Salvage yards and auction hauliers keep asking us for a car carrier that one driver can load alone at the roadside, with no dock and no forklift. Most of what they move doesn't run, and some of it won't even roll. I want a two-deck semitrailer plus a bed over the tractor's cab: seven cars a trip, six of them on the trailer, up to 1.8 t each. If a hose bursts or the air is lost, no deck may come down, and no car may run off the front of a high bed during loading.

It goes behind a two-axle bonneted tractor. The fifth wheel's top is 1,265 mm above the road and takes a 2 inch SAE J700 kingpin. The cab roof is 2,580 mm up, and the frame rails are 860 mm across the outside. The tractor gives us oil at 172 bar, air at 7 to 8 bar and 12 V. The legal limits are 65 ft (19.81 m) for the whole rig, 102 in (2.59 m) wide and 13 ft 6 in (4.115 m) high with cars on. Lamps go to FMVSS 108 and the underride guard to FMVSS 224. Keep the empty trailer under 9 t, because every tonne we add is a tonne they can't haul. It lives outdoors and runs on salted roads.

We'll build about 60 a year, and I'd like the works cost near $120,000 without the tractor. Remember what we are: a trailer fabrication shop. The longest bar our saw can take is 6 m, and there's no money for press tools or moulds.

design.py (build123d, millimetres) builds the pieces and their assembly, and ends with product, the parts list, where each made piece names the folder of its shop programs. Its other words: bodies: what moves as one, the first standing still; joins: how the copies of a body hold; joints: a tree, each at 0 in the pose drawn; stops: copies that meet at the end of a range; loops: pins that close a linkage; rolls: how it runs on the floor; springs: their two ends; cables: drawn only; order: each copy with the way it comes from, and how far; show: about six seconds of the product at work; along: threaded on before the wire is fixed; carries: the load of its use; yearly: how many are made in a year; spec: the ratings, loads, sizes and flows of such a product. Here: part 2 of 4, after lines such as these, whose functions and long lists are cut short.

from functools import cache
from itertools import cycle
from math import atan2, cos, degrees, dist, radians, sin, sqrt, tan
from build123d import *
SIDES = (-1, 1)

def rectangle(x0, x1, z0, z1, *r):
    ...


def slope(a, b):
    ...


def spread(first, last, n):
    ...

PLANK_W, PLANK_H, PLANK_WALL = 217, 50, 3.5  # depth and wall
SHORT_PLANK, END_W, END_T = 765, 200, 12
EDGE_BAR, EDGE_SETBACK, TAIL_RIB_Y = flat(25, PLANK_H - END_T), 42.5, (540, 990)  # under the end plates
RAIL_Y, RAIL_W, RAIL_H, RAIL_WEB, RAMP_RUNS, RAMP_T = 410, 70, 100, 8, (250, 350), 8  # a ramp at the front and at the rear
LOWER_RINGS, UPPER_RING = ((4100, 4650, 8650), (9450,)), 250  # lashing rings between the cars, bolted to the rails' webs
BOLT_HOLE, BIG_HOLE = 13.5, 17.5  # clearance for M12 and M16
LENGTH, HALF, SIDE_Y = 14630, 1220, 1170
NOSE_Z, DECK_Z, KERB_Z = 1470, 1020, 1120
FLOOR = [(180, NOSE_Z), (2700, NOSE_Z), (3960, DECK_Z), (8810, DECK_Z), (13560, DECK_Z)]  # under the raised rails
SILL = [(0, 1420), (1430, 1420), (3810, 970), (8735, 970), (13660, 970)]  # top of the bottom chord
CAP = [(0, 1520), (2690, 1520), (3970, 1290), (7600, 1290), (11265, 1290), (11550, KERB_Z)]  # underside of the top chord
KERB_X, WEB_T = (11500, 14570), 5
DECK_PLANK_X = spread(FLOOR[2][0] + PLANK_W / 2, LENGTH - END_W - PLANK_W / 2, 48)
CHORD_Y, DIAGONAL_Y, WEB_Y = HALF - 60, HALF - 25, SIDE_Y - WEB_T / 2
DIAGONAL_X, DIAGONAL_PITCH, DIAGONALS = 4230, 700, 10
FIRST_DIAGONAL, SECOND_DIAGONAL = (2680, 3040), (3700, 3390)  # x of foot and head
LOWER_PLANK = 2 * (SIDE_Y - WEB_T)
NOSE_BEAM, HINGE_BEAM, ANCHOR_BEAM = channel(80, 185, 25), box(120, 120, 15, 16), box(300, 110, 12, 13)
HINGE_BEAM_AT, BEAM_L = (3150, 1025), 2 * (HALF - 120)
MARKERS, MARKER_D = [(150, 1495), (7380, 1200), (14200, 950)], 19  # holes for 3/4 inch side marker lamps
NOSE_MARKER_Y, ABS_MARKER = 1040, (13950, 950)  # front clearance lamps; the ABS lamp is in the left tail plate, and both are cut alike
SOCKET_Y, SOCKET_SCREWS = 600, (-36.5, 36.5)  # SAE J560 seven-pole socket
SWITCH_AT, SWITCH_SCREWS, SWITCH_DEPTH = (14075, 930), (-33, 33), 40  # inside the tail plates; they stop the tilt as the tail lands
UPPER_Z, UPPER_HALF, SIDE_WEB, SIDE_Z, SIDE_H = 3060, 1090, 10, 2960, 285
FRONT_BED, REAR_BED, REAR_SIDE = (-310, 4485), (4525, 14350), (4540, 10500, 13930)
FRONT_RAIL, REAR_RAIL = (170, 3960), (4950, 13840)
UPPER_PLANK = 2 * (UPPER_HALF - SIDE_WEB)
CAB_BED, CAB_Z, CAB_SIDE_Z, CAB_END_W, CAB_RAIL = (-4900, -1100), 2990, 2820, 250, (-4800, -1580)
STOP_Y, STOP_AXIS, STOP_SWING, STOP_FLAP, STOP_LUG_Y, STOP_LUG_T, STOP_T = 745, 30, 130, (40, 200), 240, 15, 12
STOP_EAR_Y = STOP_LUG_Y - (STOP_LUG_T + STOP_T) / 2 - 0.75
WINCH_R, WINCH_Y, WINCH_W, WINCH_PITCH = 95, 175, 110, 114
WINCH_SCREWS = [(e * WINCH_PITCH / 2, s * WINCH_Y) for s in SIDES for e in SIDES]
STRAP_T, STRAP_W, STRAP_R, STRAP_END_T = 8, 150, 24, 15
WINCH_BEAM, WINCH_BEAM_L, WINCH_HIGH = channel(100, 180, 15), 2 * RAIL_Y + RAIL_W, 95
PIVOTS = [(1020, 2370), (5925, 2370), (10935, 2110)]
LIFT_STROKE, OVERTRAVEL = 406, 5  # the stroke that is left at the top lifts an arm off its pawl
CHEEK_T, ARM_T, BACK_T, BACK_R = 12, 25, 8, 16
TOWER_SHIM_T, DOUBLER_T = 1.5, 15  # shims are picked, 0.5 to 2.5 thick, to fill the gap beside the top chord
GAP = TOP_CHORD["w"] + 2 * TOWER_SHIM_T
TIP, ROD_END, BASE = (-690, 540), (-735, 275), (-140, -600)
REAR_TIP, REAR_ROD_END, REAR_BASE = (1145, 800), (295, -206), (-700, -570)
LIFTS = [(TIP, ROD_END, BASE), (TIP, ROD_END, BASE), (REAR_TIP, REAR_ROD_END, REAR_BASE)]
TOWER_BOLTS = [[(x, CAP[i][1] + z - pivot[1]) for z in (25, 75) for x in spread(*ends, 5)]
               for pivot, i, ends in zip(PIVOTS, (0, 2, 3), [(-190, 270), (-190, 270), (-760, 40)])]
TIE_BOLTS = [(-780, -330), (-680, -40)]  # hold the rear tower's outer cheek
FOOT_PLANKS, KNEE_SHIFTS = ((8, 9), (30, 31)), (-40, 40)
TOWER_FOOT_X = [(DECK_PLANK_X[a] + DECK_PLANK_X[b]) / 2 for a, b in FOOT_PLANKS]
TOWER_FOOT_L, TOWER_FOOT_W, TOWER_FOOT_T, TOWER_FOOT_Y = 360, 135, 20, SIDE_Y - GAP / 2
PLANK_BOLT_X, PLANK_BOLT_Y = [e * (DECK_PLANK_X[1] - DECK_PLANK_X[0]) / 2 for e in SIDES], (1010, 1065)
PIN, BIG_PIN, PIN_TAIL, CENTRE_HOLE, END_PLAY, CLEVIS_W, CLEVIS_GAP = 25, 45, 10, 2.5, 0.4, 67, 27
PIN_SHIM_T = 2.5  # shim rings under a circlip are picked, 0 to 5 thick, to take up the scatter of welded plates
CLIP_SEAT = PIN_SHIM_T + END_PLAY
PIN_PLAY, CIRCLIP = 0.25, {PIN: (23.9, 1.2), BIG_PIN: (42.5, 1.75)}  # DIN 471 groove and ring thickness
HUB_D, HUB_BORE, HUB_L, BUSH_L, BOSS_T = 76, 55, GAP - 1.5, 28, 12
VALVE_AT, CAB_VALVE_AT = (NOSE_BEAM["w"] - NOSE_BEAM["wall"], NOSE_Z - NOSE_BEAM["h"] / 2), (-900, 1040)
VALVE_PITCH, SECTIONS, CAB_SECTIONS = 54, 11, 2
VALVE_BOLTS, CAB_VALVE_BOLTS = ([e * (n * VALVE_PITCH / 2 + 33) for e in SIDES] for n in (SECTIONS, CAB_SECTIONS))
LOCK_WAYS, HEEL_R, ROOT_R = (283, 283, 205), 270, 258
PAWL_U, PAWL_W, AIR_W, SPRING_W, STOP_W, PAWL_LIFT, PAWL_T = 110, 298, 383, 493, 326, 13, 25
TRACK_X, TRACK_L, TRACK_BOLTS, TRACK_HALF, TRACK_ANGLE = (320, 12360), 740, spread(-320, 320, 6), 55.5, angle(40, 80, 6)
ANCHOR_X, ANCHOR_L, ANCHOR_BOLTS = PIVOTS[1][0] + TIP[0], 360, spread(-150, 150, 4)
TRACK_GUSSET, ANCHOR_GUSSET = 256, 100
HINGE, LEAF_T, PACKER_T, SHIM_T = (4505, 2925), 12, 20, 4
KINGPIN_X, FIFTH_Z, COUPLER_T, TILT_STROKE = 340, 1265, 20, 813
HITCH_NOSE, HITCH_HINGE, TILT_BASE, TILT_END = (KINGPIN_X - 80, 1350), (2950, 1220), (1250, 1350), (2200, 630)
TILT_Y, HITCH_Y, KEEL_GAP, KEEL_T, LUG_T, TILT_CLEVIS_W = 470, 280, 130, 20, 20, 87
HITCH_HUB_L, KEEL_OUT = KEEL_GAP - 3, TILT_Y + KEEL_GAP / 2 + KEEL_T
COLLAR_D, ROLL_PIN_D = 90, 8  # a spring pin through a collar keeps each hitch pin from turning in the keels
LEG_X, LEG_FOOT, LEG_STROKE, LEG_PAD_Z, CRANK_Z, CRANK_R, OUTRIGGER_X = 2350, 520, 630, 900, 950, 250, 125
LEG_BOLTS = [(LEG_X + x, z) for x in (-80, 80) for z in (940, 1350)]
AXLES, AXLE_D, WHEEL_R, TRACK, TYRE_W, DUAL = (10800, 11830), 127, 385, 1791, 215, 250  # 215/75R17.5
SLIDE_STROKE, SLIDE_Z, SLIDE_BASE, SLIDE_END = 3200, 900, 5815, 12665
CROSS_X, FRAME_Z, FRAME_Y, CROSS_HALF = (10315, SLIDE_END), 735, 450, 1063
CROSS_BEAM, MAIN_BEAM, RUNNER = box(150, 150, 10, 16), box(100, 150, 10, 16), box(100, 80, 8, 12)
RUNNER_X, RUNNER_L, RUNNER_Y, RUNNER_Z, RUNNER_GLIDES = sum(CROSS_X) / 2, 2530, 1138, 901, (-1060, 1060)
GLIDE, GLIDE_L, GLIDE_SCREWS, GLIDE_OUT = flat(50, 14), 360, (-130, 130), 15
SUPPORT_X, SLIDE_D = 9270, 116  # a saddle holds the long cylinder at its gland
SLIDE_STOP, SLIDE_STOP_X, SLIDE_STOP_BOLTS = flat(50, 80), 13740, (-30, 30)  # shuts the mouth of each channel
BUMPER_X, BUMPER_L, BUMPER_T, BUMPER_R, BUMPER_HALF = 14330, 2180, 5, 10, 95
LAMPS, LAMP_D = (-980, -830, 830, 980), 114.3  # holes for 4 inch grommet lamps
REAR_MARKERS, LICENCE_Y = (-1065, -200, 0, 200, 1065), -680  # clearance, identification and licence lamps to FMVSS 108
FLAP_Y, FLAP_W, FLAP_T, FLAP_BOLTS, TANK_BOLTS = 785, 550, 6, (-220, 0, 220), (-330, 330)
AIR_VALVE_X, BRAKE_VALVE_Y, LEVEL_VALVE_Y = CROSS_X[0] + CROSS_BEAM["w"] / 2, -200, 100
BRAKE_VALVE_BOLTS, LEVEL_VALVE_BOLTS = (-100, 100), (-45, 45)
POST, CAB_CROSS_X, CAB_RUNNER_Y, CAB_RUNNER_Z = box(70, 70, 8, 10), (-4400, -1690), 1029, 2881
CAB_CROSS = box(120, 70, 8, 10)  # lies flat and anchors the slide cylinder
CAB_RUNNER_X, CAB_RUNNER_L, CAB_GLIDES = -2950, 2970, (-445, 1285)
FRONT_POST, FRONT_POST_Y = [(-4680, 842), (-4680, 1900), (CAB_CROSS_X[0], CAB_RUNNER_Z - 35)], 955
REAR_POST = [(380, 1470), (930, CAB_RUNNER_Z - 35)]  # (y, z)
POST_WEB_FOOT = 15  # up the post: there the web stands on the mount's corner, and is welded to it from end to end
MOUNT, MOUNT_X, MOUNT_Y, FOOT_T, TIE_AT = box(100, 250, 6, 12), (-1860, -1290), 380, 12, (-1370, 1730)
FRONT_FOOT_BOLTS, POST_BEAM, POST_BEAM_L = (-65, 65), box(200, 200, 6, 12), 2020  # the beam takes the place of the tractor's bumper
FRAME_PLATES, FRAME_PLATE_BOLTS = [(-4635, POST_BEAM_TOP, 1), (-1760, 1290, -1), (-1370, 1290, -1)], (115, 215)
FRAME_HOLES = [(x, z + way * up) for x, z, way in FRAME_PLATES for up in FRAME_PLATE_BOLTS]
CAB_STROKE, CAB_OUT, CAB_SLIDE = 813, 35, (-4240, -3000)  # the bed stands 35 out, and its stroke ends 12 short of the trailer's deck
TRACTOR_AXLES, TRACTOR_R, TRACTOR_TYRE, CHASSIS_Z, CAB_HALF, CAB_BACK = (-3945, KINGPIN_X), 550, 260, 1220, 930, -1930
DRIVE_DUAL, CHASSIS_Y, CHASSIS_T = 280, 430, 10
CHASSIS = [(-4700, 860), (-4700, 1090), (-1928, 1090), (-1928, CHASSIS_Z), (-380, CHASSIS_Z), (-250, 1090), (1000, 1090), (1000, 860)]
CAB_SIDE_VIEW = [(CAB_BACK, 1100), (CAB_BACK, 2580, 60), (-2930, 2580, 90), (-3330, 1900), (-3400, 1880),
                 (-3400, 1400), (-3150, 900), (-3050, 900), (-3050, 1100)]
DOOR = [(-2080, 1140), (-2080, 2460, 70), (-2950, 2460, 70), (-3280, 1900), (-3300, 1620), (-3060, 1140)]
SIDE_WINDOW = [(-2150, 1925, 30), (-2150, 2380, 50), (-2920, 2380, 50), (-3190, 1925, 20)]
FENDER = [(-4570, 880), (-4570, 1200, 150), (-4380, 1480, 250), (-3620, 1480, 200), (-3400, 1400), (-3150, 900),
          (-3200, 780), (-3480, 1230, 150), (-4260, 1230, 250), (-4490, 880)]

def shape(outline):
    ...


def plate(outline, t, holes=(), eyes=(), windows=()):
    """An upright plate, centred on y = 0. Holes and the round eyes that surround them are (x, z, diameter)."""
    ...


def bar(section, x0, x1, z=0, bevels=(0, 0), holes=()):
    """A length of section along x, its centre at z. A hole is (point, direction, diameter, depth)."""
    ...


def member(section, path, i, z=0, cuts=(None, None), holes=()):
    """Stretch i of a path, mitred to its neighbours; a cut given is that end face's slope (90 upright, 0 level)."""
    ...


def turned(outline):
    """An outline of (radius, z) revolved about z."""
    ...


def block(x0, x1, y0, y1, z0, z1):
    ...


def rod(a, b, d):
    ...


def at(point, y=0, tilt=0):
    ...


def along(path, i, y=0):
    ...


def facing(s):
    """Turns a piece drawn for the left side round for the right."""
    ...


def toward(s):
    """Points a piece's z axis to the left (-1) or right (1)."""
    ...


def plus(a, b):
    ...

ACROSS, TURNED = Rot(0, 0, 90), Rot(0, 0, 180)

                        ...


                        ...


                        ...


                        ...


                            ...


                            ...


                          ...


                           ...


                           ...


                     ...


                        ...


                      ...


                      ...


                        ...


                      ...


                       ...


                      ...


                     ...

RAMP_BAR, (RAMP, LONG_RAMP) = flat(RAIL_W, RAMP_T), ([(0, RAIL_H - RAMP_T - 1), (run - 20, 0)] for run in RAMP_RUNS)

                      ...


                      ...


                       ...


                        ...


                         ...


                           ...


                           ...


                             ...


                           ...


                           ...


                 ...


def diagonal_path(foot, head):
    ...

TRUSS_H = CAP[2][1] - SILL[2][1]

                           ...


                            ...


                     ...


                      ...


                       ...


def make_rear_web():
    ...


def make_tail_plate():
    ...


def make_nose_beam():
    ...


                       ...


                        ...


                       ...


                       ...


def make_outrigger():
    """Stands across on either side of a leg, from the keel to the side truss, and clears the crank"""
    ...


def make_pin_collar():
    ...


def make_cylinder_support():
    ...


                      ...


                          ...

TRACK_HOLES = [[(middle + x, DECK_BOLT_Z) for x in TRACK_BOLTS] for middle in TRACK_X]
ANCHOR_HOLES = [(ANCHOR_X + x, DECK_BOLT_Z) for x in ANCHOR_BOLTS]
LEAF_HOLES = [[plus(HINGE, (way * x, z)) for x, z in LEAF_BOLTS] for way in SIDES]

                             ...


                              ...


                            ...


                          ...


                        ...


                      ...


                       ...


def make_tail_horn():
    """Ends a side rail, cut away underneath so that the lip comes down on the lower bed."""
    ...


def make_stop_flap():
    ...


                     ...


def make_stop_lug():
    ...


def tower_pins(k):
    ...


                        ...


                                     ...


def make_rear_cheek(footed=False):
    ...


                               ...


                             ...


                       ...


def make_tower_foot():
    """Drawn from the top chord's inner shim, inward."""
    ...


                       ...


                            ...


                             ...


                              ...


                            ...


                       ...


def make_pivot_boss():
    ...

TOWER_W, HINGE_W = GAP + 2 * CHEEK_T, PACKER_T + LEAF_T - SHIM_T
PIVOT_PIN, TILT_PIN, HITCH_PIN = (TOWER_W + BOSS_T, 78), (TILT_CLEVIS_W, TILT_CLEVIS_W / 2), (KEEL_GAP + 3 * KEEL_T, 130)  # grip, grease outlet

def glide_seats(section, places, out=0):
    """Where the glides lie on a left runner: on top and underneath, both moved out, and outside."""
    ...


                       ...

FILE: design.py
def make_mudflap(): return plate([(-275, -370, 30), (275, -370, 30), (275, 40), (-275, 40)], FLAP_T, [(y, 0, 11) for y in FLAP_BOLTS])
def make_flap_strip(): return plate(rectangle(-FLAP_W / 2, FLAP_W / 2, -20, 20, 5), BUMPER_T, [(y, 0, 11) for y in FLAP_BOLTS])

# ---- Over-cab frame ----
def make_cab_cross_beam(): return bar(CAB_CROSS, -CAB_RUNNER_Y + 35, CAB_RUNNER_Y - 35)
def make_lower_post(): return member(POST, FRONT_POST, 0)
def make_upper_post(): return member(POST, FRONT_POST, 1, cuts=(None, 0))
def make_rear_post(): return member(POST, REAR_POST, 0, cuts=(0, 0))
def make_post_head(): return bar(POST, -55, 55)
def make_post_web(): return plate([(-15, POST_WEB_FOOT), (375, POST_WEB_FOOT), (200, dist(*REAR_POST) - 10), (-15, dist(*REAR_POST) - 10)], BACK_T)
def make_mount(): return bar(MOUNT, 0, MOUNT_X[1] - MOUNT_X[0], MOUNT["h"] / 2, (25, 0))
def make_tie_plate(): return plate([(-20, -260), (65, -260), (65, 55, 10), (-170, 55, 10), (-170, -30)], CHEEK_T)
def make_tie_tube(): return bar(POST, -MOUNT_Y + 36, MOUNT_Y - 36)
def make_front_foot(): return plate(rectangle(-90, 90, -45, 45, 8), FOOT_T, [(x, 0, BOLT_HOLE) for x in FRONT_FOOT_BOLTS])
def make_post_beam(): return bar(POST_BEAM, -POST_BEAM_L / 2, POST_BEAM_L / 2, -POST_BEAM["h"] / 2,
                                 holes=[((s * FRONT_POST_Y, x, 0), (0, 0, -1), BOLT_HOLE, POST_BEAM["wall"]) for x in FRONT_FOOT_BOLTS for s in SIDES])
def make_frame_plate(): return plate([(-45, 0), (45, 0), (45, 250, 20), (-45, 250, 20)], FOOT_T, [(0, z, BIG_HOLE) for z in FRAME_PLATE_BOLTS])
def make_cab_base_lug(): return plate([(-75, -24), (-30, -38, 30), (38, -38, 30), (38, 38, 30), (-30, 38, 30), (-75, 24)], LUG_T, [(0, 0, PIN)])


# ---- Bought parts ----
HEX = {8: (13, 5.3), 10: (16, 6.4), 12: (18, 7.5), 16: (24, 10)}  # across flats, head height
NUTS, WASHERS = {12: (10.8, 14.4), 16: (14.8, 19.6)}, {12: (24, 2.5), 16: (30, 3)}  # hexagon and whole height; outside and thickness


@cache
def make_bolt(d, length):
    with BuildPart() as part:
        with BuildSketch():
            RegularPolygon(HEX[d][0] / 2, 6, major_radius=False)
        extrude(amount=HEX[d][1])
        Cylinder(d / 2, length, align=(Align.CENTER, Align.CENTER, Align.MAX))
    return part.part


@cache
def make_nut(d=12):
    with BuildPart() as part:
        with BuildSketch():
            RegularPolygon(HEX[d][0] / 2, 6, major_radius=False)
        extrude(amount=NUTS[d][0])
        Cylinder(HEX[d][0] / 2 - 1, NUTS[d][1], align=(Align.CENTER, Align.CENTER, Align.MIN))
        Hole(d / 2)
    return part.part


@cache
def make_washer(d): return turned(rectangle(d / 2 + 0.5, WASHERS[d][0] / 2, 0, WASHERS[d][1]))
def make_pin_shim(d): return turned(rectangle(d / 2, d / 2 + 5, 0, PIN_SHIM_T))
def make_roll_pin(): return turned(rectangle(ROLL_PIN_D / 2 - 1.5, ROLL_PIN_D / 2, -COLLAR_D / 2, COLLAR_D / 2))
def make_glide_screw(): return turned([(0, 0), (8.95, 0), (4, -4.95), (4, -20), (0, -20)])
def make_shoulder_screw(): return turned([(0, -16), (5, -16), (5, 0), (6, 0), (6, 12), (9, 12), (9, 21), (0, 21)])
def make_grease_nipple(): return turned([(0, -5.5), (4, -5.5), (4, 0), (5, 0), (5, 3), (2.5, 5), (3.25, 8), (2, 10.5), (0, 10.5)])
def make_spring_post(): return turned([(0, -3.6), (3.5, -3), (5.25, 0), (3, 0), (3, 40), (0, 40)])


@cache
def make_circlip(d):
    groove, t = CIRCLIP[d]
    with BuildPart() as part:
        with BuildSketch():
            Circle(groove / 2 + d / 10 + 2)
            Circle(groove / 2, mode=Mode.SUBTRACT)
            Rectangle(3, d, align=(Align.CENTER, Align.MIN), mode=Mode.SUBTRACT)
        extrude(amount=t)
    return part.part


def make_lashing_ring():
    """The ring lies folded beside its swivel, whose M16 stud points to -z."""
    with BuildPart() as part:
        add(turned([(0, -35), (8, -35), (8, 0), (20, 0), (20, 24, 4), (0, 24)]))
        with Locations((34, 0, 12)):
            Torus(29, 7)
    return part.part


def make_kingpin():
    """SAE J700, 2 inch, with its welding flange."""
    return turned([(0, -84), (35.7, -84), (35.7, -70.5), (25.4, -70.5), (25.4, -35), (36.5, -35),
                   (36.5, COUPLER_T), (100, COUPLER_T), (100, COUPLER_T + 12), (0, COUPLER_T + 12)])


def barrel(d, length, rod_d, eye, tie_rods=False, valve=0):
    """A cylinder's fixed part along x from its base pin; eye: (hole, outside, width); valve: the side in z of its valve block."""
    hole, outside, width = eye
    with BuildPart() as part:
        add([rod((0, -width / 2, 0), (0, width / 2, 0), outside), block(0, 80, -12, 12, -outside / 2 + 2, outside / 2 - 2)])
        add(rod((80, 0, 0), (length, 0, 0), d - 10 if tie_rods else d))
        if tie_rods:
            add([block(x, x + 35, -d / 2, d / 2, -d / 2, d / 2) for x in (80, length - 35)])
            add([rod((80, a * (d / 2 - 11), b * (d / 2 - 11)), (length, a * (d / 2 - 11), b * (d / 2 - 11)), 16) for a in SIDES for b in SIDES])
        if valve:
            add(block(115, 185, -30, 30, *sorted((valve * (d / 2 - 20), valve * (d / 2 + 30)))))
        add([rod((0, -width, 0), (0, width, 0), hole), rod((90, 0, 0), (length, 0, 0), rod_d + 0.1)], mode=Mode.SUBTRACT)
    return part.part


def piston_rod(d, length, width=CLEVIS_W, hole=PIN):
    """A cylinder's moving part, back along -x from its pin: a clevis, or an eye if it is narrow."""
    r, half = hole / 2 + 17.5, width / 2
    neck = r + (45 if width > CLEVIS_GAP else 70)
    with BuildPart() as part:
        add([rod((0, -half, 0), (0, half, 0), 2 * r), block(-neck, 0, -half, half, 2 - r, r - 2), rod((-length, 0, 0), (10 - neck, 0, 0), d)])
        add(rod((0, -half, 0), (0, half, 0), hole), mode=Mode.SUBTRACT)
        if width > CLEVIS_GAP:
            add(block(-r - 22, r, -CLEVIS_GAP / 2, CLEVIS_GAP / 2, -r, r), mode=Mode.SUBTRACT)
    return part.part


LIFT_DOWN = OVERTRAVEL - LIFT_STROKE
LIFT_L, REAR_LIFT_L, TILT_L = dist(BASE, ROD_END) + LIFT_DOWN, dist(REAR_BASE, REAR_ROD_END) + LIFT_DOWN, dist(TILT_BASE, TILT_END)  # closed
SLIDE_L, CAB_SLIDE_L = SLIDE_END - SLIDE_BASE - SLIDE_STROKE, CAB_SLIDE[1] - CAB_SLIDE[0] - CAB_OUT


def make_lift_barrel(): return barrel(124, LIFT_L - 75, 36, (PIN, 56, HUB_L), tie_rods=True, valve=1)
def make_lift_rod(): return piston_rod(36, LIFT_L - 90)
def make_rear_lift_barrel(): return barrel(146, REAR_LIFT_L - 75, 40, (PIN, 56, HUB_L), tie_rods=True, valve=-1)
def make_rear_lift_rod(): return piston_rod(40, REAR_LIFT_L - 90)
def make_tilt_barrel(): return barrel(116, TILT_L - 95, 50, (BIG_PIN, 80, HITCH_HUB_L))

def make_tilt_rod(): return piston_rod(50, TILT_L - 90, TILT_CLEVIS_W, BIG_PIN)
def make_slide_barrel(): return barrel(SLIDE_D, SLIDE_L - 110, 76, (PIN, 64, CLEVIS_GAP - 1))
def make_slide_rod(): return piston_rod(76, SLIDE_L - 90, CLEVIS_GAP - 1)
def make_cab_barrel(): return barrel(90, CAB_SLIDE_L - 130, 38, (PIN, 60, CLEVIS_GAP - 1))
def make_cab_rod(): return piston_rod(38, CAB_SLIDE_L - 90, CLEVIS_GAP - 1)


def make_air_barrel():
    with BuildPart() as part:
        add([block(-12, 30, -5.5, 5.5, -12, 12), rod((30, 0, 0), (175, 0, 0), 50)])
        add([rod((0, -6, 0), (0, 6, 0), 12.2), rod((40, 0, 0), (175, 0, 0), 10.1)], mode=Mode.SUBTRACT)
    return part.part


def make_air_rod():
    with BuildPart() as part:
        add([block(-30, 12, -5.5, 5.5, -12, 12), rod((-170, 0, 0), (-25, 0, 0), 10)])
        add(rod((0, -6, 0), (0, 6, 0), 12.2), mode=Mode.SUBTRACT)
    return part.part

def make_winch():
    """Two housings on tie bars, with the motor; the mounting pads face +z."""
    inner, outer = WINCH_Y - WINCH_W / 2, WINCH_Y + WINCH_W / 2
    with BuildPart() as part:
        for s in SIDES:
            add([rod((0, s * inner, 0), (0, s * outer, 0), 2 * WINCH_R - 10), block(-70, 70, s * inner, s * outer, 0, WINCH_R)])
        add([rod((x, -inner, z), (x, inner, z), 12) for x, z in ((-80, 20), (55, -62))])
        add([rod((0, outer, -20), (0, 305, -20), 95), rod((0, -outer, 0), (0, -265, 0), 40)])
        add([rod((0, -inner - 30, 0), (0, inner + 30, 0), 40.2), *[rod((x, y, WINCH_R), (x, y, WINCH_R - 28), 12) for x, y in WINCH_SCREWS]],
            mode=Mode.SUBTRACT)
    return part.part


def make_winch_drum():
    """Drawn full, with 20 m of rope on it"""
    half = [(20, 149), (20, 119), (74, 119), (74, 109), (60, 109)]
    return turned([(0, 149), *half, *[(r, -z) for r, z in half[::-1]], (0, -149)])


def make_hook():
    with BuildPart() as part:
        with BuildSketch():
            Circle(17)
            with Locations((62, 0)):
                Circle(34)
            with Locations((20, 6)):
                Rectangle(30, 18)
            Circle(8, mode=Mode.SUBTRACT)
            with Locations(Pos(64, 0) * Rot(0, 0, -130)):
                SlotCenterPoint((20, 0), (40, 0), 26, mode=Mode.SUBTRACT)
        extrude(amount=16)
    return part.part


def make_leg():
    handle = CRANK_Z - CRANK_R
    with BuildPart() as part:
        add([block(-55, 55, 12, 122, LEG_FOOT + 25, 1405), block(-105, 105, 0, 20, LEG_PAD_Z + 10, 1380)])
        add([rod((0, 122, CRANK_Z), (0, 190, CRANK_Z), 25), rod((0, 180, CRANK_Z), (0, 180, handle), 20), rod((0, 170, handle), (0, 300, handle), 25)])
        add([block(-47.5, 47.5, 20.5, 114.5, LEG_FOOT, 1385), *[rod((x - LEG_X, 0, z), (x - LEG_X, 20, z), 16) for x, z in LEG_BOLTS]], mode=Mode.SUBTRACT)
    return part.part


def make_leg_foot():
    with BuildPart() as part:
        add([block(-47, 47, 21, 114, LEG_FOOT, 1385), block(-120, 120, -15, 150, LEG_FOOT, LEG_FOOT + 12)])
    return part.part


def spindle(y):
    """An axle's two spindles, with the nuts that keep the hubs on."""
    return turned([(0, -y - 50), (50, -y - 50), (50, -y - 30), (40, -y - 30), (40, y + 30), (50, y + 30), (50, y + 50), (0, y + 50)]).moved(toward(1))


def make_axle():
    """Axle beam on trailing arms and air springs; the hangers and spring caps weld under the main beams. Drawn rigid"""
    top = FRAME_Z - 75 - WHEEL_R
    with BuildPart() as part:
        add([rod((0, -700, 0), (0, 700, 0), AXLE_D), *spindle(TRACK / 2).solids()])
        for s in SIDES:
            add(plate([(-400, 130, 30), (-400, 50, 30), (-100, -130), (420, -130), (420, -90), (100, -60), (0, 20)], 80).moved(Pos(0, s * FRAME_Y)))
            add([block(-400, -290, s * (FRAME_Y - 36), s * (FRAME_Y + 36), 60, top), block(230, 410, s * (FRAME_Y - 36), s * (FRAME_Y + 36), top - 20, top)])
            add(turned([(0, -100), (90, -100), (90, 0), (135, 30, 30), (135, top - 20, 50), (0, top - 20)]).moved(Pos(320, s * FRAME_Y)))
            add(rod((40, s * 200, 0), (260, s * 200, 0), 160))
    return part.part


def rim(r, width, disc):
    """A wheel rim about z with its disc at that height."""
    return [(r + 12, width / 2), (r - 8, width / 2), (r - 20, width / 2 - 40), (r - 20, disc + 12), (0, disc + 12),
            (0, disc), (r - 20, disc), (r - 20, -width / 2), (r + 12, -width / 2),
            (r + 12, -width / 2 + 8), (r, -width / 2 + 8), (r, width / 2 - 8), (r + 12, width / 2 - 8)]


def tyre(outer, r, width):
    return turned([(r, -width / 2 + 8), (r + 12, -width / 2 + 8), (r + 12, -width / 2), (outer, -width / 2, 30),
                   (outer, width / 2, 30), (r + 12, width / 2), (r + 12, width / 2 - 8), (r, width / 2 - 8)])


def wheel(r, width, offsets, disc):
    with BuildPart() as part:
        for z in offsets:
            add(turned(rim(r, width, max(-width / 2, min(disc - z, width / 2 - 60)))).moved(Pos(0, 0, z)))
        add([rod((0, 0, min(offsets) - 40), (0, 0, disc + 12), 2 * r - 30), rod((0, 0, disc), (0, 0, disc + 80), 130)])
        with PolarLocations(r * 0.6, 6), Locations((0, 0, disc + 20)):
            Cylinder(16, 30)
        add([rod((0, 0, -400), (0, 0, 30), 80.1), rod((0, 0, 29.8), (0, 0, 50.2), 101)], mode=Mode.SUBTRACT)
    return part.part


def make_dual_wheel(): return wheel(222, TYRE_W, (-DUAL / 2, DUAL / 2), 20)  # 17.5 x 6.75 rims
def make_tyre(): return tyre(WHEEL_R, 222, TYRE_W)
def make_steer_wheel(): return wheel(286, TRACTOR_TYRE, (0,), 60)
def make_drive_wheel(): return wheel(286, TRACTOR_TYRE, (-DRIVE_DUAL / 2, DRIVE_DUAL / 2), 200)
def make_tractor_tyre(): return tyre(TRACTOR_R, 286, TRACTOR_TYRE)


def make_air_tank():
    with BuildPart() as part:
        add(turned(rectangle(0, 110, -290, 290)[:1] + [(110, -290, 60), (110, 290, 60), (0, 290)]).moved(Pos(115, 0, -40) * toward(1)))
        add(block(0, 6, -355, 355, -25, 25))
        add(block(0, 40, -200, 200, -25, 10))
        add([rod((0, y, 0), (6, y, 0), 11) for y in TANK_BOLTS], mode=Mode.SUBTRACT)
    return part.part


def air_valve(bolts, *body):
    """A body on a foot that faces -x."""
    with BuildPart() as part:
        add([block(0, 6, bolts[0] - 20, bolts[1] + 20, -25, 25), *body])
        add([rod((0, y, 0), (6, y, 0), 11) for y in bolts], mode=Mode.SUBTRACT)
    return part.part


def make_brake_valve(): return air_valve(BRAKE_VALVE_BOLTS, block(6, 140, -75, 75, -70, 60))


def make_levelling_valve():
    """With its lever, and its link down to the front axle's beam. Drawn rigid"""
    x = AXLES[0] - AIR_VALVE_X
    return air_valve(LEVEL_VALVE_BOLTS, block(6, 160, -20, 20, -25, 25), block(160, x + 12, -8, 8, -8, 8),
                     rod((x, 0, 0), (x, 0, WHEEL_R + AXLE_D / 2 - FRAME_Z), 10))


def valve_bank(n, bolts):
    """So many sections with their solenoids, on a foot that faces +x."""
    half = n * VALVE_PITCH / 2
    with BuildPart() as part:
        add([block(-8, 0, -half - 53, half + 53, -25, 25), block(-70, 0, -half - 8, half + 8, -40, 30)])
        add([rod((-70, y, 0), (-105, y, 0), 44) for y in spread(VALVE_PITCH / 2 - half, half - VALVE_PITCH / 2, n)])
        add([rod((-8, y, 0), (0, y, 0), BOLT_HOLE) for y in bolts], mode=Mode.SUBTRACT)
    return part.part


def make_valve_bank(): return valve_bank(SECTIONS, VALVE_BOLTS)
def make_cab_valve(): return valve_bank(CAB_SECTIONS, CAB_VALVE_BOLTS)


def make_socket():
    with BuildPart() as part:
        add([block(-6, 0, -50, 50, -30, 30), rod((-6, 0, 0), (-50, 0, 0), 50)])
        add([rod((-6, y, 0), (0, y, 0), 9) for y in SOCKET_SCREWS], mode=Mode.SUBTRACT)
    return part.part


def make_tail_switch():
    """On a foot that faces -y, with its hinged lever and roller underneath. Drawn rigid"""
    with BuildPart() as part:
        add([block(-45, 45, 0, 6, -12, 12), block(-20, 20, 0, SWITCH_DEPTH, -20, 30)])
        add([rod((0, 10, -15), (0, 36, -47), 10), rod((-10, 36, -47), (10, 36, -47), 16)])
        add([rod((x, 0, 0), (x, 6, 0), 9) for x in SWITCH_SCREWS], mode=Mode.SUBTRACT)
    return part.part


LAMP_R = LAMP_D / 2 - 5


def make_lamp(): return turned([(0, -35), (LAMP_R, -35), (LAMP_R, 8), (LAMP_R - 10, 12), (0, 14)])
def make_marker(): return turned([(0, -20), (MARKER_D / 2, -20), (MARKER_D / 2, 0), (14, 0), (14, 3), (8, 9, 3), (0, 9)])


def make_lamp_grommet():
    r = LAMP_D / 2
    return turned([(LAMP_R, -14), (r - 1, -14), (r + 1.5, -BUMPER_T), (r, -BUMPER_T), (r, 0), (r + 10, 0), (r + 10, 4), (LAMP_R, 7)])


STEER_Y, DRIVE_Y = 835, 755


def make_tractor_chassis():
    """Frame of two channels, axles, tanks and fifth wheel."""
    x, neck = KINGPIN_X, FIFTH_Z - 36
    with BuildPart() as part:
        for s in SIDES:
            add(plate(CHASSIS, 100).moved(Pos(0, s * (CHASSIS_Y - 50))))
            with BuildSketch(Plane.XZ.offset(-s * (CHASSIS_Y - CHASSIS_T))):
                offset(shape(CHASSIS), -CHASSIS_T, kind=Kind.INTERSECTION)
            extrude(amount=100, dir=(0, -s, 0), mode=Mode.SUBTRACT)
            add([block(a - 150, a + 150, s * 340, s * 420, TRACTOR_R, 870) for a in TRACTOR_AXLES])
            add([block(-3055, -2115, s * 680, s * 1130, 520, 895), block(-2900, -2250, s * 400, s * 700, 780, 880),
                 rod((-2250, s * 980, 890), (-2250, s * 980, 925), 90)])
            add(block(-2795, -2370, s * 900, s * 1130, 820, 895), mode=Mode.SUBTRACT)
            add(block(x - 160, x + 10, s * 250, s * 380, 1000, FIFTH_Z - 20))
        add([block(a, a + 100, -425, 425, 900, 1080) for a in (-3300, -600, 900)] + [block(-1300, -1200, -425, 425, 1020, CHASSIS_Z - 2)])
        for a, y, inner in zip(TRACTOR_AXLES, (STEER_Y, DRIVE_Y), (41, 181)):
            add([rod((a, inner - y, TRACTOR_R), (a, y - inner, TRACTOR_R), 140), *spindle(y).moved(Pos(a, 0, TRACTOR_R)).solids()])
        add([Solid.make_sphere(220).moved(Pos(x, 0, TRACTOR_R)), rod((-2600, 0, 800), (x, 0, TRACTOR_R), 90)])
        add([rod((x, 0, neck), (x, 0, FIFTH_Z), 800), block(x - 100, x + 100, -120, 120, neck - 45, neck)])
        add([rod((x, 0, neck), (x, 0, FIFTH_Z), 74), block(x, x + 400, -37, 37, neck, FIFTH_Z),
             rod((x, 0, neck - 34), (x, 0, neck), 51.4), block(x, x + 100, -25.7, 25.7, neck - 34, neck),
             block(x - 37, x + 100, -37, 37, neck - 45, neck - 33.5), block(x + 25.7, x + 56, -120, 120, neck - 30, neck - 4)], mode=Mode.SUBTRACT)
        with Locations(*pins(FRAME_HOLES, CHASSIS_Y)):
            Hole(BIG_HOLE / 2, CHASSIS_T)
        with Locations(*CAB_VALVE_HOLES):
            Hole(BOLT_HOLE / 2, CHASSIS_T)
    return part.part


def make_lock_bar():
    with BuildPart() as part:
        add([block(25.8, 55.9, -140, 60, -66, -40.1), block(20, 70, -140, -120, -66, -40.1)])
    return part.part


def glazing():
    """The panes: doors, windscreen and rear window, 30 thick where they cut the cab."""
    a, b = CAB_SIDE_VIEW[3], CAB_SIDE_VIEW[2]
    screen = plate(rectangle(-820, 820, 70, 680, 60), 30).moved(at(a, 0, slope(a, b) - 90) * ACROSS * Pos(0, -15))
    rear = plate(rectangle(-820, 820, 1930, 2420, 60), 30).moved(Pos(CAB_BACK - 15) * ACROSS)
    return [screen, rear, *[plate(SIDE_WINDOW, 30).moved(Pos(0, s * (CAB_HALF - 15))) for s in SIDES]]


def make_tractor_cab():
    """Cab, bonnet and wings."""
    with BuildPart() as part:
        for x, half, top in ((-3400, 800, 1860), (-3750, 750, 1730), (-4560, 630, 1560), (-4790, 580, 1480)):
            with BuildSketch(Plane.YZ.offset(x)):
                add(shape([(-half, 1090), (half, 1090), (half, top, 60), (-half, top, 60)]))
        loft(ruled=True)
        add([plate(CAB_SIDE_VIEW, 2 * CAB_HALF), *[plate(FENDER, 400).moved(Pos(0, s * 790)) for s in SIDES]])
        add([block(CAB_BACK - 50, CAB_BACK, s * 440, s * 800, 735, 1110) for s in SIDES])
        add([block(-3400, CAB_BACK, -440, 440, 800, 1090),
             *[rod((TRACTOR_AXLES[0], s * 600, TRACTOR_R), (TRACTOR_AXLES[0], s * 800, TRACTOR_R), 1300) for s in SIDES]], mode=Mode.SUBTRACT)
        add(plate([(CAB_BACK - 30, 1200), (CAB_BACK - 30, 2540), (-2918, 2540), (-3304, 1885), (-3304, 1500), (-3150, 1200)], 2 * CAB_HALF - 60),
            mode=Mode.SUBTRACT)
        add(glazing(), mode=Mode.SUBTRACT)
        for s in SIDES:
            with BuildSketch(Plane.XZ.offset(-s * CAB_HALF)):
                offset(shape(DOOR), 12, kind=Kind.INTERSECTION)
                add(shape(DOOR), mode=Mode.SUBTRACT)
            extrude(amount=8, both=True, mode=Mode.SUBTRACT)
            add([block(-2300, -2140, s * 925, s * 955, 1820, 1880), block(-1990, -1965, s * 925, s * 965, 1750, 2050),
                 rod((-4640, s * 600, 1330), (-4600, s * 700, 1330), 150)])
            add([block(-2620, -2130, s * 230, s * 760, 1190, 1620), block(-2190, -2050, s * 230, s * 760, 1190, 2150)])  # seats
            add(rod((-3950, s * 712, 1620), (-3480, s * 780, 1620), 70))  # air intake
        add([block(-3310, -3080, -905, 905, 1650, 1870), rod((-3120, -500, 1750), (-2880, -500, 2030), 60)])
        with Locations(at((-2890, 2020), -500, -40)):
            Torus(210, 18)
            Box(30, 420, 24)
    return part.part


def make_tractor_glass():
    with BuildPart() as part:
        add(glazing())
    return part.part


# ---- Places ----
def planks(deck, x0, x1, n):
    return [deck * Pos(x) for x in spread(x0 + PLANK_W / 2, x1 - PLANK_W / 2, n)]


def pairs(places, y):
    """Each place once on the left and once on the right."""
    return [Pos(0, s * y) * place for place in places for s in SIDES]


def pins(points, y, outward=1):
    """Places at y on both sides whose z axis points outward (1) or inward (-1)."""
    return [at(p, s * y) * toward(s * outward) for p in points for s in SIDES]


def both(piece, places):
    return [place * piece for place in places]


def above(places, z):
    return [place * Pos(0, 0, z) for place in places]


def shims(d, places, grip):
    return both(make_pin_shim(d), above(places, grip))


def clips(d, places, grip, seat=CLIP_SEAT):
    return both(make_circlip(d), above(places, grip + seat))


UPPER, CAB_DECK = Pos(0, 0, UPPER_Z), Pos(0, 0, CAB_Z)
LOWER_SLOTS = [*planks(Pos(0, 0, NOSE_Z), NOSE_BEAM["w"] + END_W, FLOOR[1][0], 11), *planks(along(FLOOR, 1), 20, dist(*FLOOR[1:3]), 6),
               *[at((x, DECK_Z)) for x in DECK_PLANK_X]]
UPPER_SLOTS = [*planks(UPPER, FRONT_BED[0] + END_W, FRONT_BED[1] - END_W, 20), *planks(UPPER, REAR_BED[0] + END_W, REAR_BED[1] - END_W, 43),
               *planks(CAB_DECK, CAB_BED[0] + CAB_END_W, CAB_BED[1] - CAB_END_W, 15)]
LOWER_BAYS, UPPER_BAYS = (14, 18), (1, 21, 23)  # plank slots that open for a winch
TOWER_SLOTS = [len(LOWER_SLOTS) - len(DECK_PLANK_X) + k for pair in FOOT_PLANKS for k in pair]
LOWER_PLANKS = [p for k, p in enumerate(LOWER_SLOTS) if k not in (*LOWER_BAYS, *TOWER_SLOTS)]
UPPER_PLANKS = [p for k, p in enumerate(UPPER_SLOTS) if k not in UPPER_BAYS]
BAYS = [LOWER_SLOTS[k] for k in LOWER_BAYS] + [UPPER_SLOTS[k] for k in UPPER_BAYS]
BEAMS = [Pos(FLOOR[0][0] - 50, 0, NOSE_Z), Pos(CAB_RAIL[0] - 50, 0, CAB_Z)]
WINCHES = [p * Pos(0, 0, -5) for p in BAYS] + [p * at((50 + WINCH_R, WINCH_HIGH), 0, 90) for p in BEAMS]
WINCH_SEATS = [p * Pos(x, y, WINCH_R + t) for p, t in zip(WINCHES, 5 * [STRAP_T] + 2 * [WINCH_BEAM["wall"]]) for x, y in WINCH_SCREWS]
END_PLATES = [deck * Pos(x - e * w / 2) * facing(-e) for deck, bed, w in ((UPPER, FRONT_BED, END_W), (UPPER, REAR_BED, END_W), (CAB_DECK, CAB_BED, CAB_END_W))
              for x, e in zip(bed, SIDES)]
EDGE_BAR_Z = -END_T - EDGE_BAR["h"] / 2
EDGE_BARS = [at((x - e * EDGE_SETBACK, z + EDGE_BAR_Z)) * ACROSS for x, e, z in
             [*zip(FRONT_BED, SIDES, 2 * [UPPER_Z]), (REAR_BED[0], -1, UPPER_Z), *zip(CAB_BED, SIDES, 2 * [CAB_Z]), (LENGTH, 1, DECK_Z)]]
HOOK_PLANKS = [15, 19, 2, 20, 22, 2, 61]  # each hook lies on a plank behind its winch
HOOKS = [(LOWER_PLANKS if k in (0, 1, 5) else UPPER_PLANKS)[n] * Pos(-40) for k, n in enumerate(HOOK_PLANKS)]
RAMPS = [at((x, UPPER_Z)) * TURNED for x, _ in (FRONT_RAIL, REAR_RAIL)]
LONG_RAMPS = [at(FLOOR[4]), *[at((x, UPPER_Z)) for _, x in (FRONT_RAIL, REAR_RAIL)], at((CAB_RAIL[1], CAB_Z))]
RAIL_JOINT = sum(REAR_RAIL) / 2
RINGS = [*[(x, DECK_Z + RAIL_H / 2) for places in LOWER_RINGS for x in places], *[(RAIL_JOINT + e * UPPER_RING, UPPER_Z + RAIL_H / 2) for e in SIDES]]
RING_SEATS = pins(RINGS, RAIL_Y - RAIL_WEB / 2, -1)
WHEEL_STOPS = pairs([at((x - STOP_AXIS, z + STOP_AXIS)) for x, z in ((FRONT_BED[0] + END_W, UPPER_Z), (CAB_BED[0] + CAB_END_W, CAB_Z))], STOP_Y)
SIDE_MARKERS = pins(MARKERS[:2], SIDE_Y) + pins(MARKERS[2:], HALF)
NOSE_MARKERS, ABS_LAMP = pairs([at(VALVE_AT, 0, 90)], NOSE_MARKER_Y), at(ABS_MARKER, -HALF) * toward(-1)
SOCKET = at(VALVE_AT, SOCKET_Y)
PLANK_BOLTS = [p for middle in TOWER_FOOT_X for x in PLANK_BOLT_X for y in PLANK_BOLT_Y for p in pairs([at((middle + x, DECK_Z))], y)]
PLANK_SEATS = [p * Pos(0, 0, -PLANK_H) * Rot(180, 0, 0) for p in PLANK_BOLTS]
SHIM_Y = [SIDE_Y + e * (GAP - TOWER_SHIM_T) / 2 for e in SIDES]
CHEEK_Y = [SIDE_Y + e * (GAP + CHEEK_T) / 2 for e in SIDES]

TIPS, ROD_ENDS, BASES = ([plus(pivot, lift[i]) for pivot, lift in zip(PIVOTS, LIFTS)] for i in range(3))
BARRELS = [at(a, 0, slope(a, b)) for a, b in zip(BASES, ROD_ENDS)]
RODS = [at(b, 0, slope(a, b)) for a, b in zip(BASES, ROD_ENDS)]
LOCKS = [at(pivot, 0, way - 90) for pivot, way in zip(PIVOTS, LOCK_WAYS)]
PAWLS = [lock * Pos(u * PAWL_U, 0, PAWL_W) * facing(-u) for lock in LOCKS for u in SIDES]
PIVOT_PINS = pins(PIVOTS, SIDE_Y - TOWER_W / 2)
TOWER_PINS = pins([plus(PIVOTS[k], p) for k in range(3) for p in tower_pins(k)], SIDE_Y - TOWER_W / 2)
TOWER_HOLES = [plus(PIVOTS[k], p) for k in range(3) for p in TOWER_BOLTS[k]] + [plus(PIVOTS[2], p) for p in TIE_BOLTS]
SLIDE_PINS = [(SLIDE_BASE, SLIDE_Z), (SLIDE_END, SLIDE_Z), *[(x, CAB_RUNNER_Z) for x in CAB_SLIDE]]
TILT_PINS = pins([TILT_END], TILT_Y + TILT_CLEVIS_W / 2, -1)
CLEVIS_PINS = [*pins([*ROD_ENDS, TIPS[1]], SIDE_Y - CLEVIS_W / 2), *pins([HITCH_NOSE], HITCH_Y - CLEVIS_W / 2),
               *[at(p, -CLEVIS_W / 2) * toward(1) for p in SLIDE_PINS]]

HITCH_PINS = pins([TILT_BASE, HITCH_HINGE], KEEL_OUT + KEEL_T, -1)
COLLARS = pairs([at(TILT_BASE), at(HITCH_HINGE)], KEEL_OUT + KEEL_T / 2)
HINGE_PINS = pins([HINGE], UPPER_HALF + SHIM_T) + [p * Pos(0, e * (STOP_EAR_Y - STOP_T / 2)) * toward(e) for p in WHEEL_STOPS for e in SIDES]
NIPPLES = [p for places, (grip, _) in ((PIVOT_PINS, PIVOT_PIN), (HITCH_PINS, HITCH_PIN), (TILT_PINS, TILT_PIN)) for p in above(places, grip + PIN_TAIL)]
LEG_SEATS = pins(LEG_BOLTS, KEEL_OUT - KEEL_T, -1)
SHELVES = [(TRACK_X[0], TRACK_GUSSET), (ANCHOR_X, ANCHOR_GUSSET), (TRACK_X[1], TRACK_GUSSET)]
SHELF_HOLES, LUG_Y = TRACK_HOLES[0] + ANCHOR_HOLES + TRACK_HOLES[1], (CLEVIS_GAP + LUG_T) / 2
SHELF_SEATS, LEAF_SEATS = (pins(holes, UPPER_HALF - SIDE_WEB, -1) for holes in (SHELF_HOLES, LEAF_HOLES[0] + LEAF_HOLES[1]))
RUNNERS = [Pos(RUNNER_X, s * RUNNER_Y, RUNNER_Z) * Rot(90 + 90 * s, 0, 0) for s in SIDES]
CAB_RUNNERS = [Pos(CAB_RUNNER_X, s * CAB_RUNNER_Y, CAB_RUNNER_Z) * Rot(90 + 90 * s, 0, 0) for s in SIDES]
GLIDES = [*[r * seat for seat in glide_seats(RUNNER, RUNNER_GLIDES, GLIDE_OUT) for r in RUNNERS],
          *[r * seat for seat in glide_seats(POST, CAB_GLIDES) for r in CAB_RUNNERS]]
TANKS = [at((x + way * CROSS_BEAM["w"] / 2, FRAME_Z)) * facing(-way) for x, way in zip(CROSS_X, SIDES)]
BRAKE_VALVE, LEVEL_VALVE = (at((AIR_VALVE_X, FRAME_Z), y) for y in (BRAKE_VALVE_Y, LEVEL_VALVE_Y))
FLAP_X = CROSS_X[1] + CROSS_BEAM["w"] / 2 + FLAP_T
TAIL_LAMPS, BUMPER_MARKERS, [LICENCE_LAMP] = ([at((BUMPER_X + BUMPER_T / 2, FRAME_Z), y, -90) for y in places] for places in (LAMPS, REAR_MARKERS, [LICENCE_Y]))
WHEELS = pins([(x, WHEEL_R) for x in AXLES], TRACK / 2)
STEER_WHEELS, DRIVE_WHEELS = (pins([(x, TRACTOR_R)], y) for x, y in zip(TRACTOR_AXLES, (STEER_Y, DRIVE_Y)))
FOOT_BOLTS = pairs([at(FRONT_POST[0]) * Pos(x) for x in FRONT_FOOT_BOLTS], FRONT_POST_Y)
CAB_VALVE = at(CAB_VALVE_AT, CHASSIS_T - CHASSIS_Y) * Rot(0, 0, -90)
CAB_VALVE_HOLES = [at(plus(CAB_VALVE_AT, (x, 0)), -CHASSIS_Y) * toward(-1) for x in CAB_VALVE_BOLTS]
LEAN, FLAT = 90 - slope(*REAR_POST), Rot(90, 0, 0)

if __name__ == "__main__":
    assembly = Compound(children=[
        *both(make_lower_plank(), [p * ACROSS for p in LOWER_PLANKS]),  # Lower plank
        *both(make_tower_plank(), [LOWER_SLOTS[k] * ACROSS for k in TOWER_SLOTS]),  # Tower plank
        *both(make_upper_plank(), [p * ACROSS for p in UPPER_PLANKS]),  # Upper plank
        *both(make_short_plank(), pairs([p * ACROSS for p in BAYS[:2]], (LOWER_PLANK - SHORT_PLANK) / 2)),  # Short plank
        *both(make_short_plank(), pairs([p * ACROSS for p in BAYS[2:]], (UPPER_PLANK - SHORT_PLANK) / 2)),  # Short plank
        *both(make_lower_end_plate(), [at((NOSE_BEAM["w"] + END_W / 2, NOSE_Z)) * TURNED, at((LENGTH - END_W / 2, DECK_Z))]),  # Lower end plate
        *both(make_upper_end_plate(), END_PLATES[:4]),  # Upper end plate
        *both(make_cab_end_plate(), END_PLATES[4:]),  # Cab end plate
        *both(make_upper_edge_bar(), EDGE_BARS[:5]),  # Upper edge bar
        EDGE_BARS[5] * make_lower_edge_bar(),  # Lower edge bar-1
        *both(make_tail_rib(), [at((REAR_BED[1] - END_W, UPPER_Z), s * y) for y in TAIL_RIB_Y for s in SIDES]),  # Tail rib
        *both(make_nose_rail(), pairs([along(FLOOR, 0)], RAIL_Y)),  # Nose rail
        *both(make_step_rail(), pairs([along(FLOOR, 1)], RAIL_Y)),  # Step rail
        *both(make_middle_rail(), pairs([along(FLOOR, 2)], RAIL_Y)),  # Middle rail
        *both(make_tail_rail(), pairs([along(FLOOR, 3)], RAIL_Y)),  # Tail rail
        *both(make_front_rail(), pairs([UPPER * Pos(FRONT_RAIL[0])], RAIL_Y)),  # Front rail
        *both(make_rear_rail(), pairs([UPPER * Pos(RAIL_JOINT) * facing(-e) for e in SIDES], RAIL_Y)),  # Rear rail
        *both(make_cab_rail(), pairs([CAB_DECK * Pos(CAB_RAIL[0])], RAIL_Y)),  # Cab rail
        *both(make_rail_ramp(), pairs([p * along(RAMP, 0) for p in RAMPS], RAIL_Y)),  # Rail ramp
        *both(make_long_ramp(), pairs([p * along(LONG_RAMP, 0) for p in LONG_RAMPS], RAIL_Y)),  # Long ramp
        *both(make_lashing_ring(), pins(RINGS, RAIL_Y + RAIL_WEB / 2)),  # Lashing ring
        *both(make_washer(16), RING_SEATS),  # Ring washer
        *both(make_nut(16), above(RING_SEATS, WASHERS[16][1])),  # Ring nut
        *both(make_stop_lug(), [p * Pos(0, e * STOP_LUG_Y) for p in WHEEL_STOPS for e in SIDES]),  # Stop lug
        *both(make_stop_flap(), [p * Pos(0, 0, STOP_T / 2 - STOP_AXIS) * FLAT for p in WHEEL_STOPS]),  # Stop flap
        *both(make_stop_ear(), [p * Pos(0, e * STOP_EAR_Y) for p in WHEEL_STOPS for e in SIDES]),  # Stop ear
        *both(make_nose_chord(), pairs([along(SILL, 0)], CHORD_Y)),  # Nose chord
        *both(make_slope_chord(), pairs([along(SILL, 1)], CHORD_Y)),  # Slope chord
        *both(make_bottom_chord(), [at(p, s * CHORD_Y) * Pos(dist(*SILL[3:]) / 2) * facing(s) for p in SILL[2:4] for s in SIDES]),  # Bottom chord
        *both(make_nose_top_chord(), pairs([along(CAP, 0)], SIDE_Y)),  # Nose top chord
        *both(make_step_top_chord(), pairs([along(CAP, 1)], SIDE_Y)),  # Step top chord
        *both(make_middle_top_chord(), pairs([along(CAP, 2)], SIDE_Y)),  # Middle top chord
        *both(make_rear_top_chord(), pairs([along(CAP, 3)], SIDE_Y)),  # Rear top chord
        *both(make_tail_top_chord(), pairs([along(CAP, 4)], SIDE_Y)),  # Tail top chord
        *both(make_kerb(), pairs([at((KERB_X[0], DECK_Z))], SIDE_Y)),  # Kerb
        *both(make_first_diagonal(), pairs([along(diagonal_path(*FIRST_DIAGONAL), 0)], DIAGONAL_Y)),  # First diagonal
        *both(make_second_diagonal(), pairs([along(diagonal_path(*SECOND_DIAGONAL), 0)], DIAGONAL_Y)),  # Second diagonal
        *both(make_diagonal(), pairs([at((DIAGONAL_X + k * DIAGONAL_PITCH, SILL[2][1] + TRUSS_H / 2)) * Rot(0, 0, 180 * k) * Rot(0, -45, 0)
                                      for k in range(DIAGONALS)], DIAGONAL_Y)),  # Diagonal
        *both(make_nose_packer(), pairs([Pos(0, 0, (SILL[0][1] + CAP[0][1]) / 2)], DIAGONAL_Y)),  # Nose packer
        *both(make_front_web(), pairs([Pos()], WEB_Y)),  # Front web
        *both(make_middle_web(), pairs([Pos()], WEB_Y)),  # Middle web
        *both(make_rear_web(), pairs([Pos()], WEB_Y)),  # Rear web
        *both(make_tail_plate(), pairs([Pos()], HALF - END_T / 2)),  # Tail plate
        *both(make_slide_stop(), pairs([at((SLIDE_STOP_X, RUNNER_Z))], HALF - END_T - SLIDE_STOP["w"] / 2)),  # Slide stop
        *both(make_bolt(16, 40), pins([(SLIDE_STOP_X + x, RUNNER_Z) for x in SLIDE_STOP_BOLTS], HALF)),  # Stop bolt with thread lock
        *both(make_tail_switch(), [at(SWITCH_AT, s * (HALF - END_T)) * facing(s) for s in SIDES]),  # Tail switch
        *both(make_bolt(8, 20), pins([(SWITCH_AT[0] + x, SWITCH_AT[1]) for x in SWITCH_SCREWS], HALF - END_T - 6, -1)),  # Switch screw with thread lock
        *both(make_marker(), [*SIDE_MARKERS[:4], *NOSE_MARKERS, ABS_LAMP]),  # Amber marker lamp
        *both(make_marker(), SIDE_MARKERS[4:] + BUMPER_MARKERS),  # Red marker lamp
        LICENCE_LAMP * make_marker(),  # Licence lamp-1
        at((NOSE_BEAM["w"] / 2, NOSE_Z - NOSE_BEAM["h"])) * ACROSS * make_nose_beam(),  # Nose beam-1
        at(HINGE_BEAM_AT) * ACROSS * make_hinge_beam(),  # Hinge beam-1
        at((SLIDE_BASE - 90 - ANCHOR_BEAM["w"] / 2, SLIDE_Z)) * ACROSS * make_anchor_beam(),  # Anchor beam-1
        at(VALVE_AT) * make_valve_bank(),  # Valve bank-1
        *both(make_bolt(12, 55), [at(plus(VALVE_AT, (-8, 0)), y, 90) for y in VALVE_BOLTS]),  # Valve bolt
        *both(make_nut(), [at(plus(VALVE_AT, (NOSE_BEAM["wall"], 0)), y, -90) for y in VALVE_BOLTS]),  # Valve nut
        SOCKET * make_socket(),  # Socket-1
        *both(make_bolt(8, 25), [SOCKET * at((-6, 0), y, 90) for y in SOCKET_SCREWS]),  # Socket screw with thread lock
        at((SUPPORT_X, SLIDE_Z)) * ACROSS * make_cylinder_support(),  # Cylinder support-1
        *both(make_slide_lug(), pairs([at(SLIDE_PINS[0])], LUG_Y)),  # Slide lug
        *both(make_inner_keel(), pairs([Pos()], TILT_Y - (KEEL_GAP + KEEL_T) / 2)),  # Inner keel
        *both(make_outer_keel(), pairs([Pos()], KEEL_OUT - KEEL_T / 2)),  # Outer keel
        *both(make_pin_collar(), COLLARS),  # Pin collar
        *both(make_outrigger(), [Pos(LEG_X + e * OUTRIGGER_X) * Rot(0, 0, 90 * s) for e in SIDES for s in SIDES]),  # Outrigger
        at((FRONT_BED[0], SIDE_Z), -UPPER_HALF) * make_front_side_rail(-1),  # Left front side rail-1
        at((FRONT_BED[0], SIDE_Z), UPPER_HALF) * make_front_side_rail(1),  # Right front side rail-1
        at((REAR_SIDE[0], SIDE_Z), -UPPER_HALF) * make_middle_side_rail(-1),  # Left middle side rail-1
        at((REAR_SIDE[0], SIDE_Z), UPPER_HALF) * make_middle_side_rail(1),  # Right middle side rail-1
        at((REAR_SIDE[1], SIDE_Z), -UPPER_HALF) * make_tail_side_rail(-1),  # Left tail side rail-1
        at((REAR_SIDE[1], SIDE_Z), UPPER_HALF) * make_tail_side_rail(1),  # Right tail side rail-1
        *both(make_tail_horn(), pairs([Pos()], UPPER_HALF - SIDE_WEB / 2)),  # Tail horn
        *both(make_cab_side_rail(), [at((sum(CAB_BED) / 2, CAB_SIDE_Z), s * UPPER_HALF) * facing(s) for s in SIDES]),  # Cab side rail
        *both(make_cab_slide_lug(), pairs([at(SLIDE_PINS[3])], LUG_Y)),  # Cab slide lug
        *both(make_winch_strap(), pairs(BAYS, WINCH_Y)),  # Winch strap
        *both(make_strap_end(), pairs(BAYS, WINCH_Y + (STRAP_W + STRAP_END_T) / 2)),  # Strap end
        *both(make_winch_beam(), [p * ACROSS for p in BEAMS]),  # Winch beam
        *both(make_winch(), WINCHES),  # Winch
        *both(make_winch_drum(), [p * toward(1) for p in WINCHES]),  # Winch drum
        *both(make_hook(), HOOKS),  # Hook
        *both(make_washer(12), WINCH_SEATS),  # Winch washer

        *both(make_bolt(12, 30), above(WINCH_SEATS, WASHERS[12][1])),  # Winch screw with thread lock
        *both(make_front_cheek(), [p for y in CHEEK_Y for p in pairs([at(PIVOTS[0])], y)]),  # Front cheek
        *both(make_middle_inner_cheek(), pairs([at(PIVOTS[1])], CHEEK_Y[0])),  # Middle inner cheek
        *both(make_middle_cheek(), pairs([at(PIVOTS[1])], CHEEK_Y[1])),  # Middle cheek
        *both(make_rear_inner_cheek(), pairs([at(PIVOTS[2])], CHEEK_Y[0])),  # Rear inner cheek
        *both(make_rear_cheek(), pairs([at(PIVOTS[2])], CHEEK_Y[1])),  # Rear cheek
        *both(make_tower_foot(), [at((x, DECK_Z + TOWER_FOOT_T / 2), s * TOWER_FOOT_Y) * toward(-s) for x in TOWER_FOOT_X for s in SIDES]),  # Tower foot
        *both(make_tower_knee(), [at((middle + x + shift, DECK_Z + TOWER_FOOT_T), s * (TOWER_FOOT_Y - CHEEK_T)) * Rot(0, 0, -90 * s)
                                  for middle, shift in zip(TOWER_FOOT_X, KNEE_SHIFTS) for x in PLANK_BOLT_X for s in SIDES]),  # Tower knee
        *both(make_bolt(16, 100), above(PLANK_BOLTS, TOWER_FOOT_T)),  # Plank bolt
        *both(make_washer(16), PLANK_SEATS),  # Plank washer

        *both(make_nut(16), above(PLANK_SEATS, WASHERS[16][1])),  # Plank nut
        *both(make_tower_shim(), [p for k in (0, 1) for y in SHIM_Y for p in pairs([at(plus(PIVOTS[k], TOWER_BOLTS[k][0]))], y)]),  # Tower shim
        *both(make_rear_tower_shim(), [p for y in SHIM_Y for p in pairs([at(plus(PIVOTS[2], TOWER_BOLTS[2][0]))], y)]),  # Rear tower shim
        *both(make_front_tower_back(), pairs([at(PIVOTS[0])], SIDE_Y)),  # Front tower back
        *both(make_middle_tower_back(), pairs([at(PIVOTS[1])], SIDE_Y)),  # Middle tower back
        *both(make_rear_tower_back(), pairs([at(PIVOTS[2])], SIDE_Y)),  # Rear tower back
        *both(make_tie_spacer(), pairs([at(p) * ACROSS for p in TOWER_HOLES[-2:]], SIDE_Y)),  # Tie spacer
        *both(make_pivot_boss(), pairs(map(at, PIVOTS), SIDE_Y + (TOWER_W + BOSS_T) / 2)),  # Pivot boss
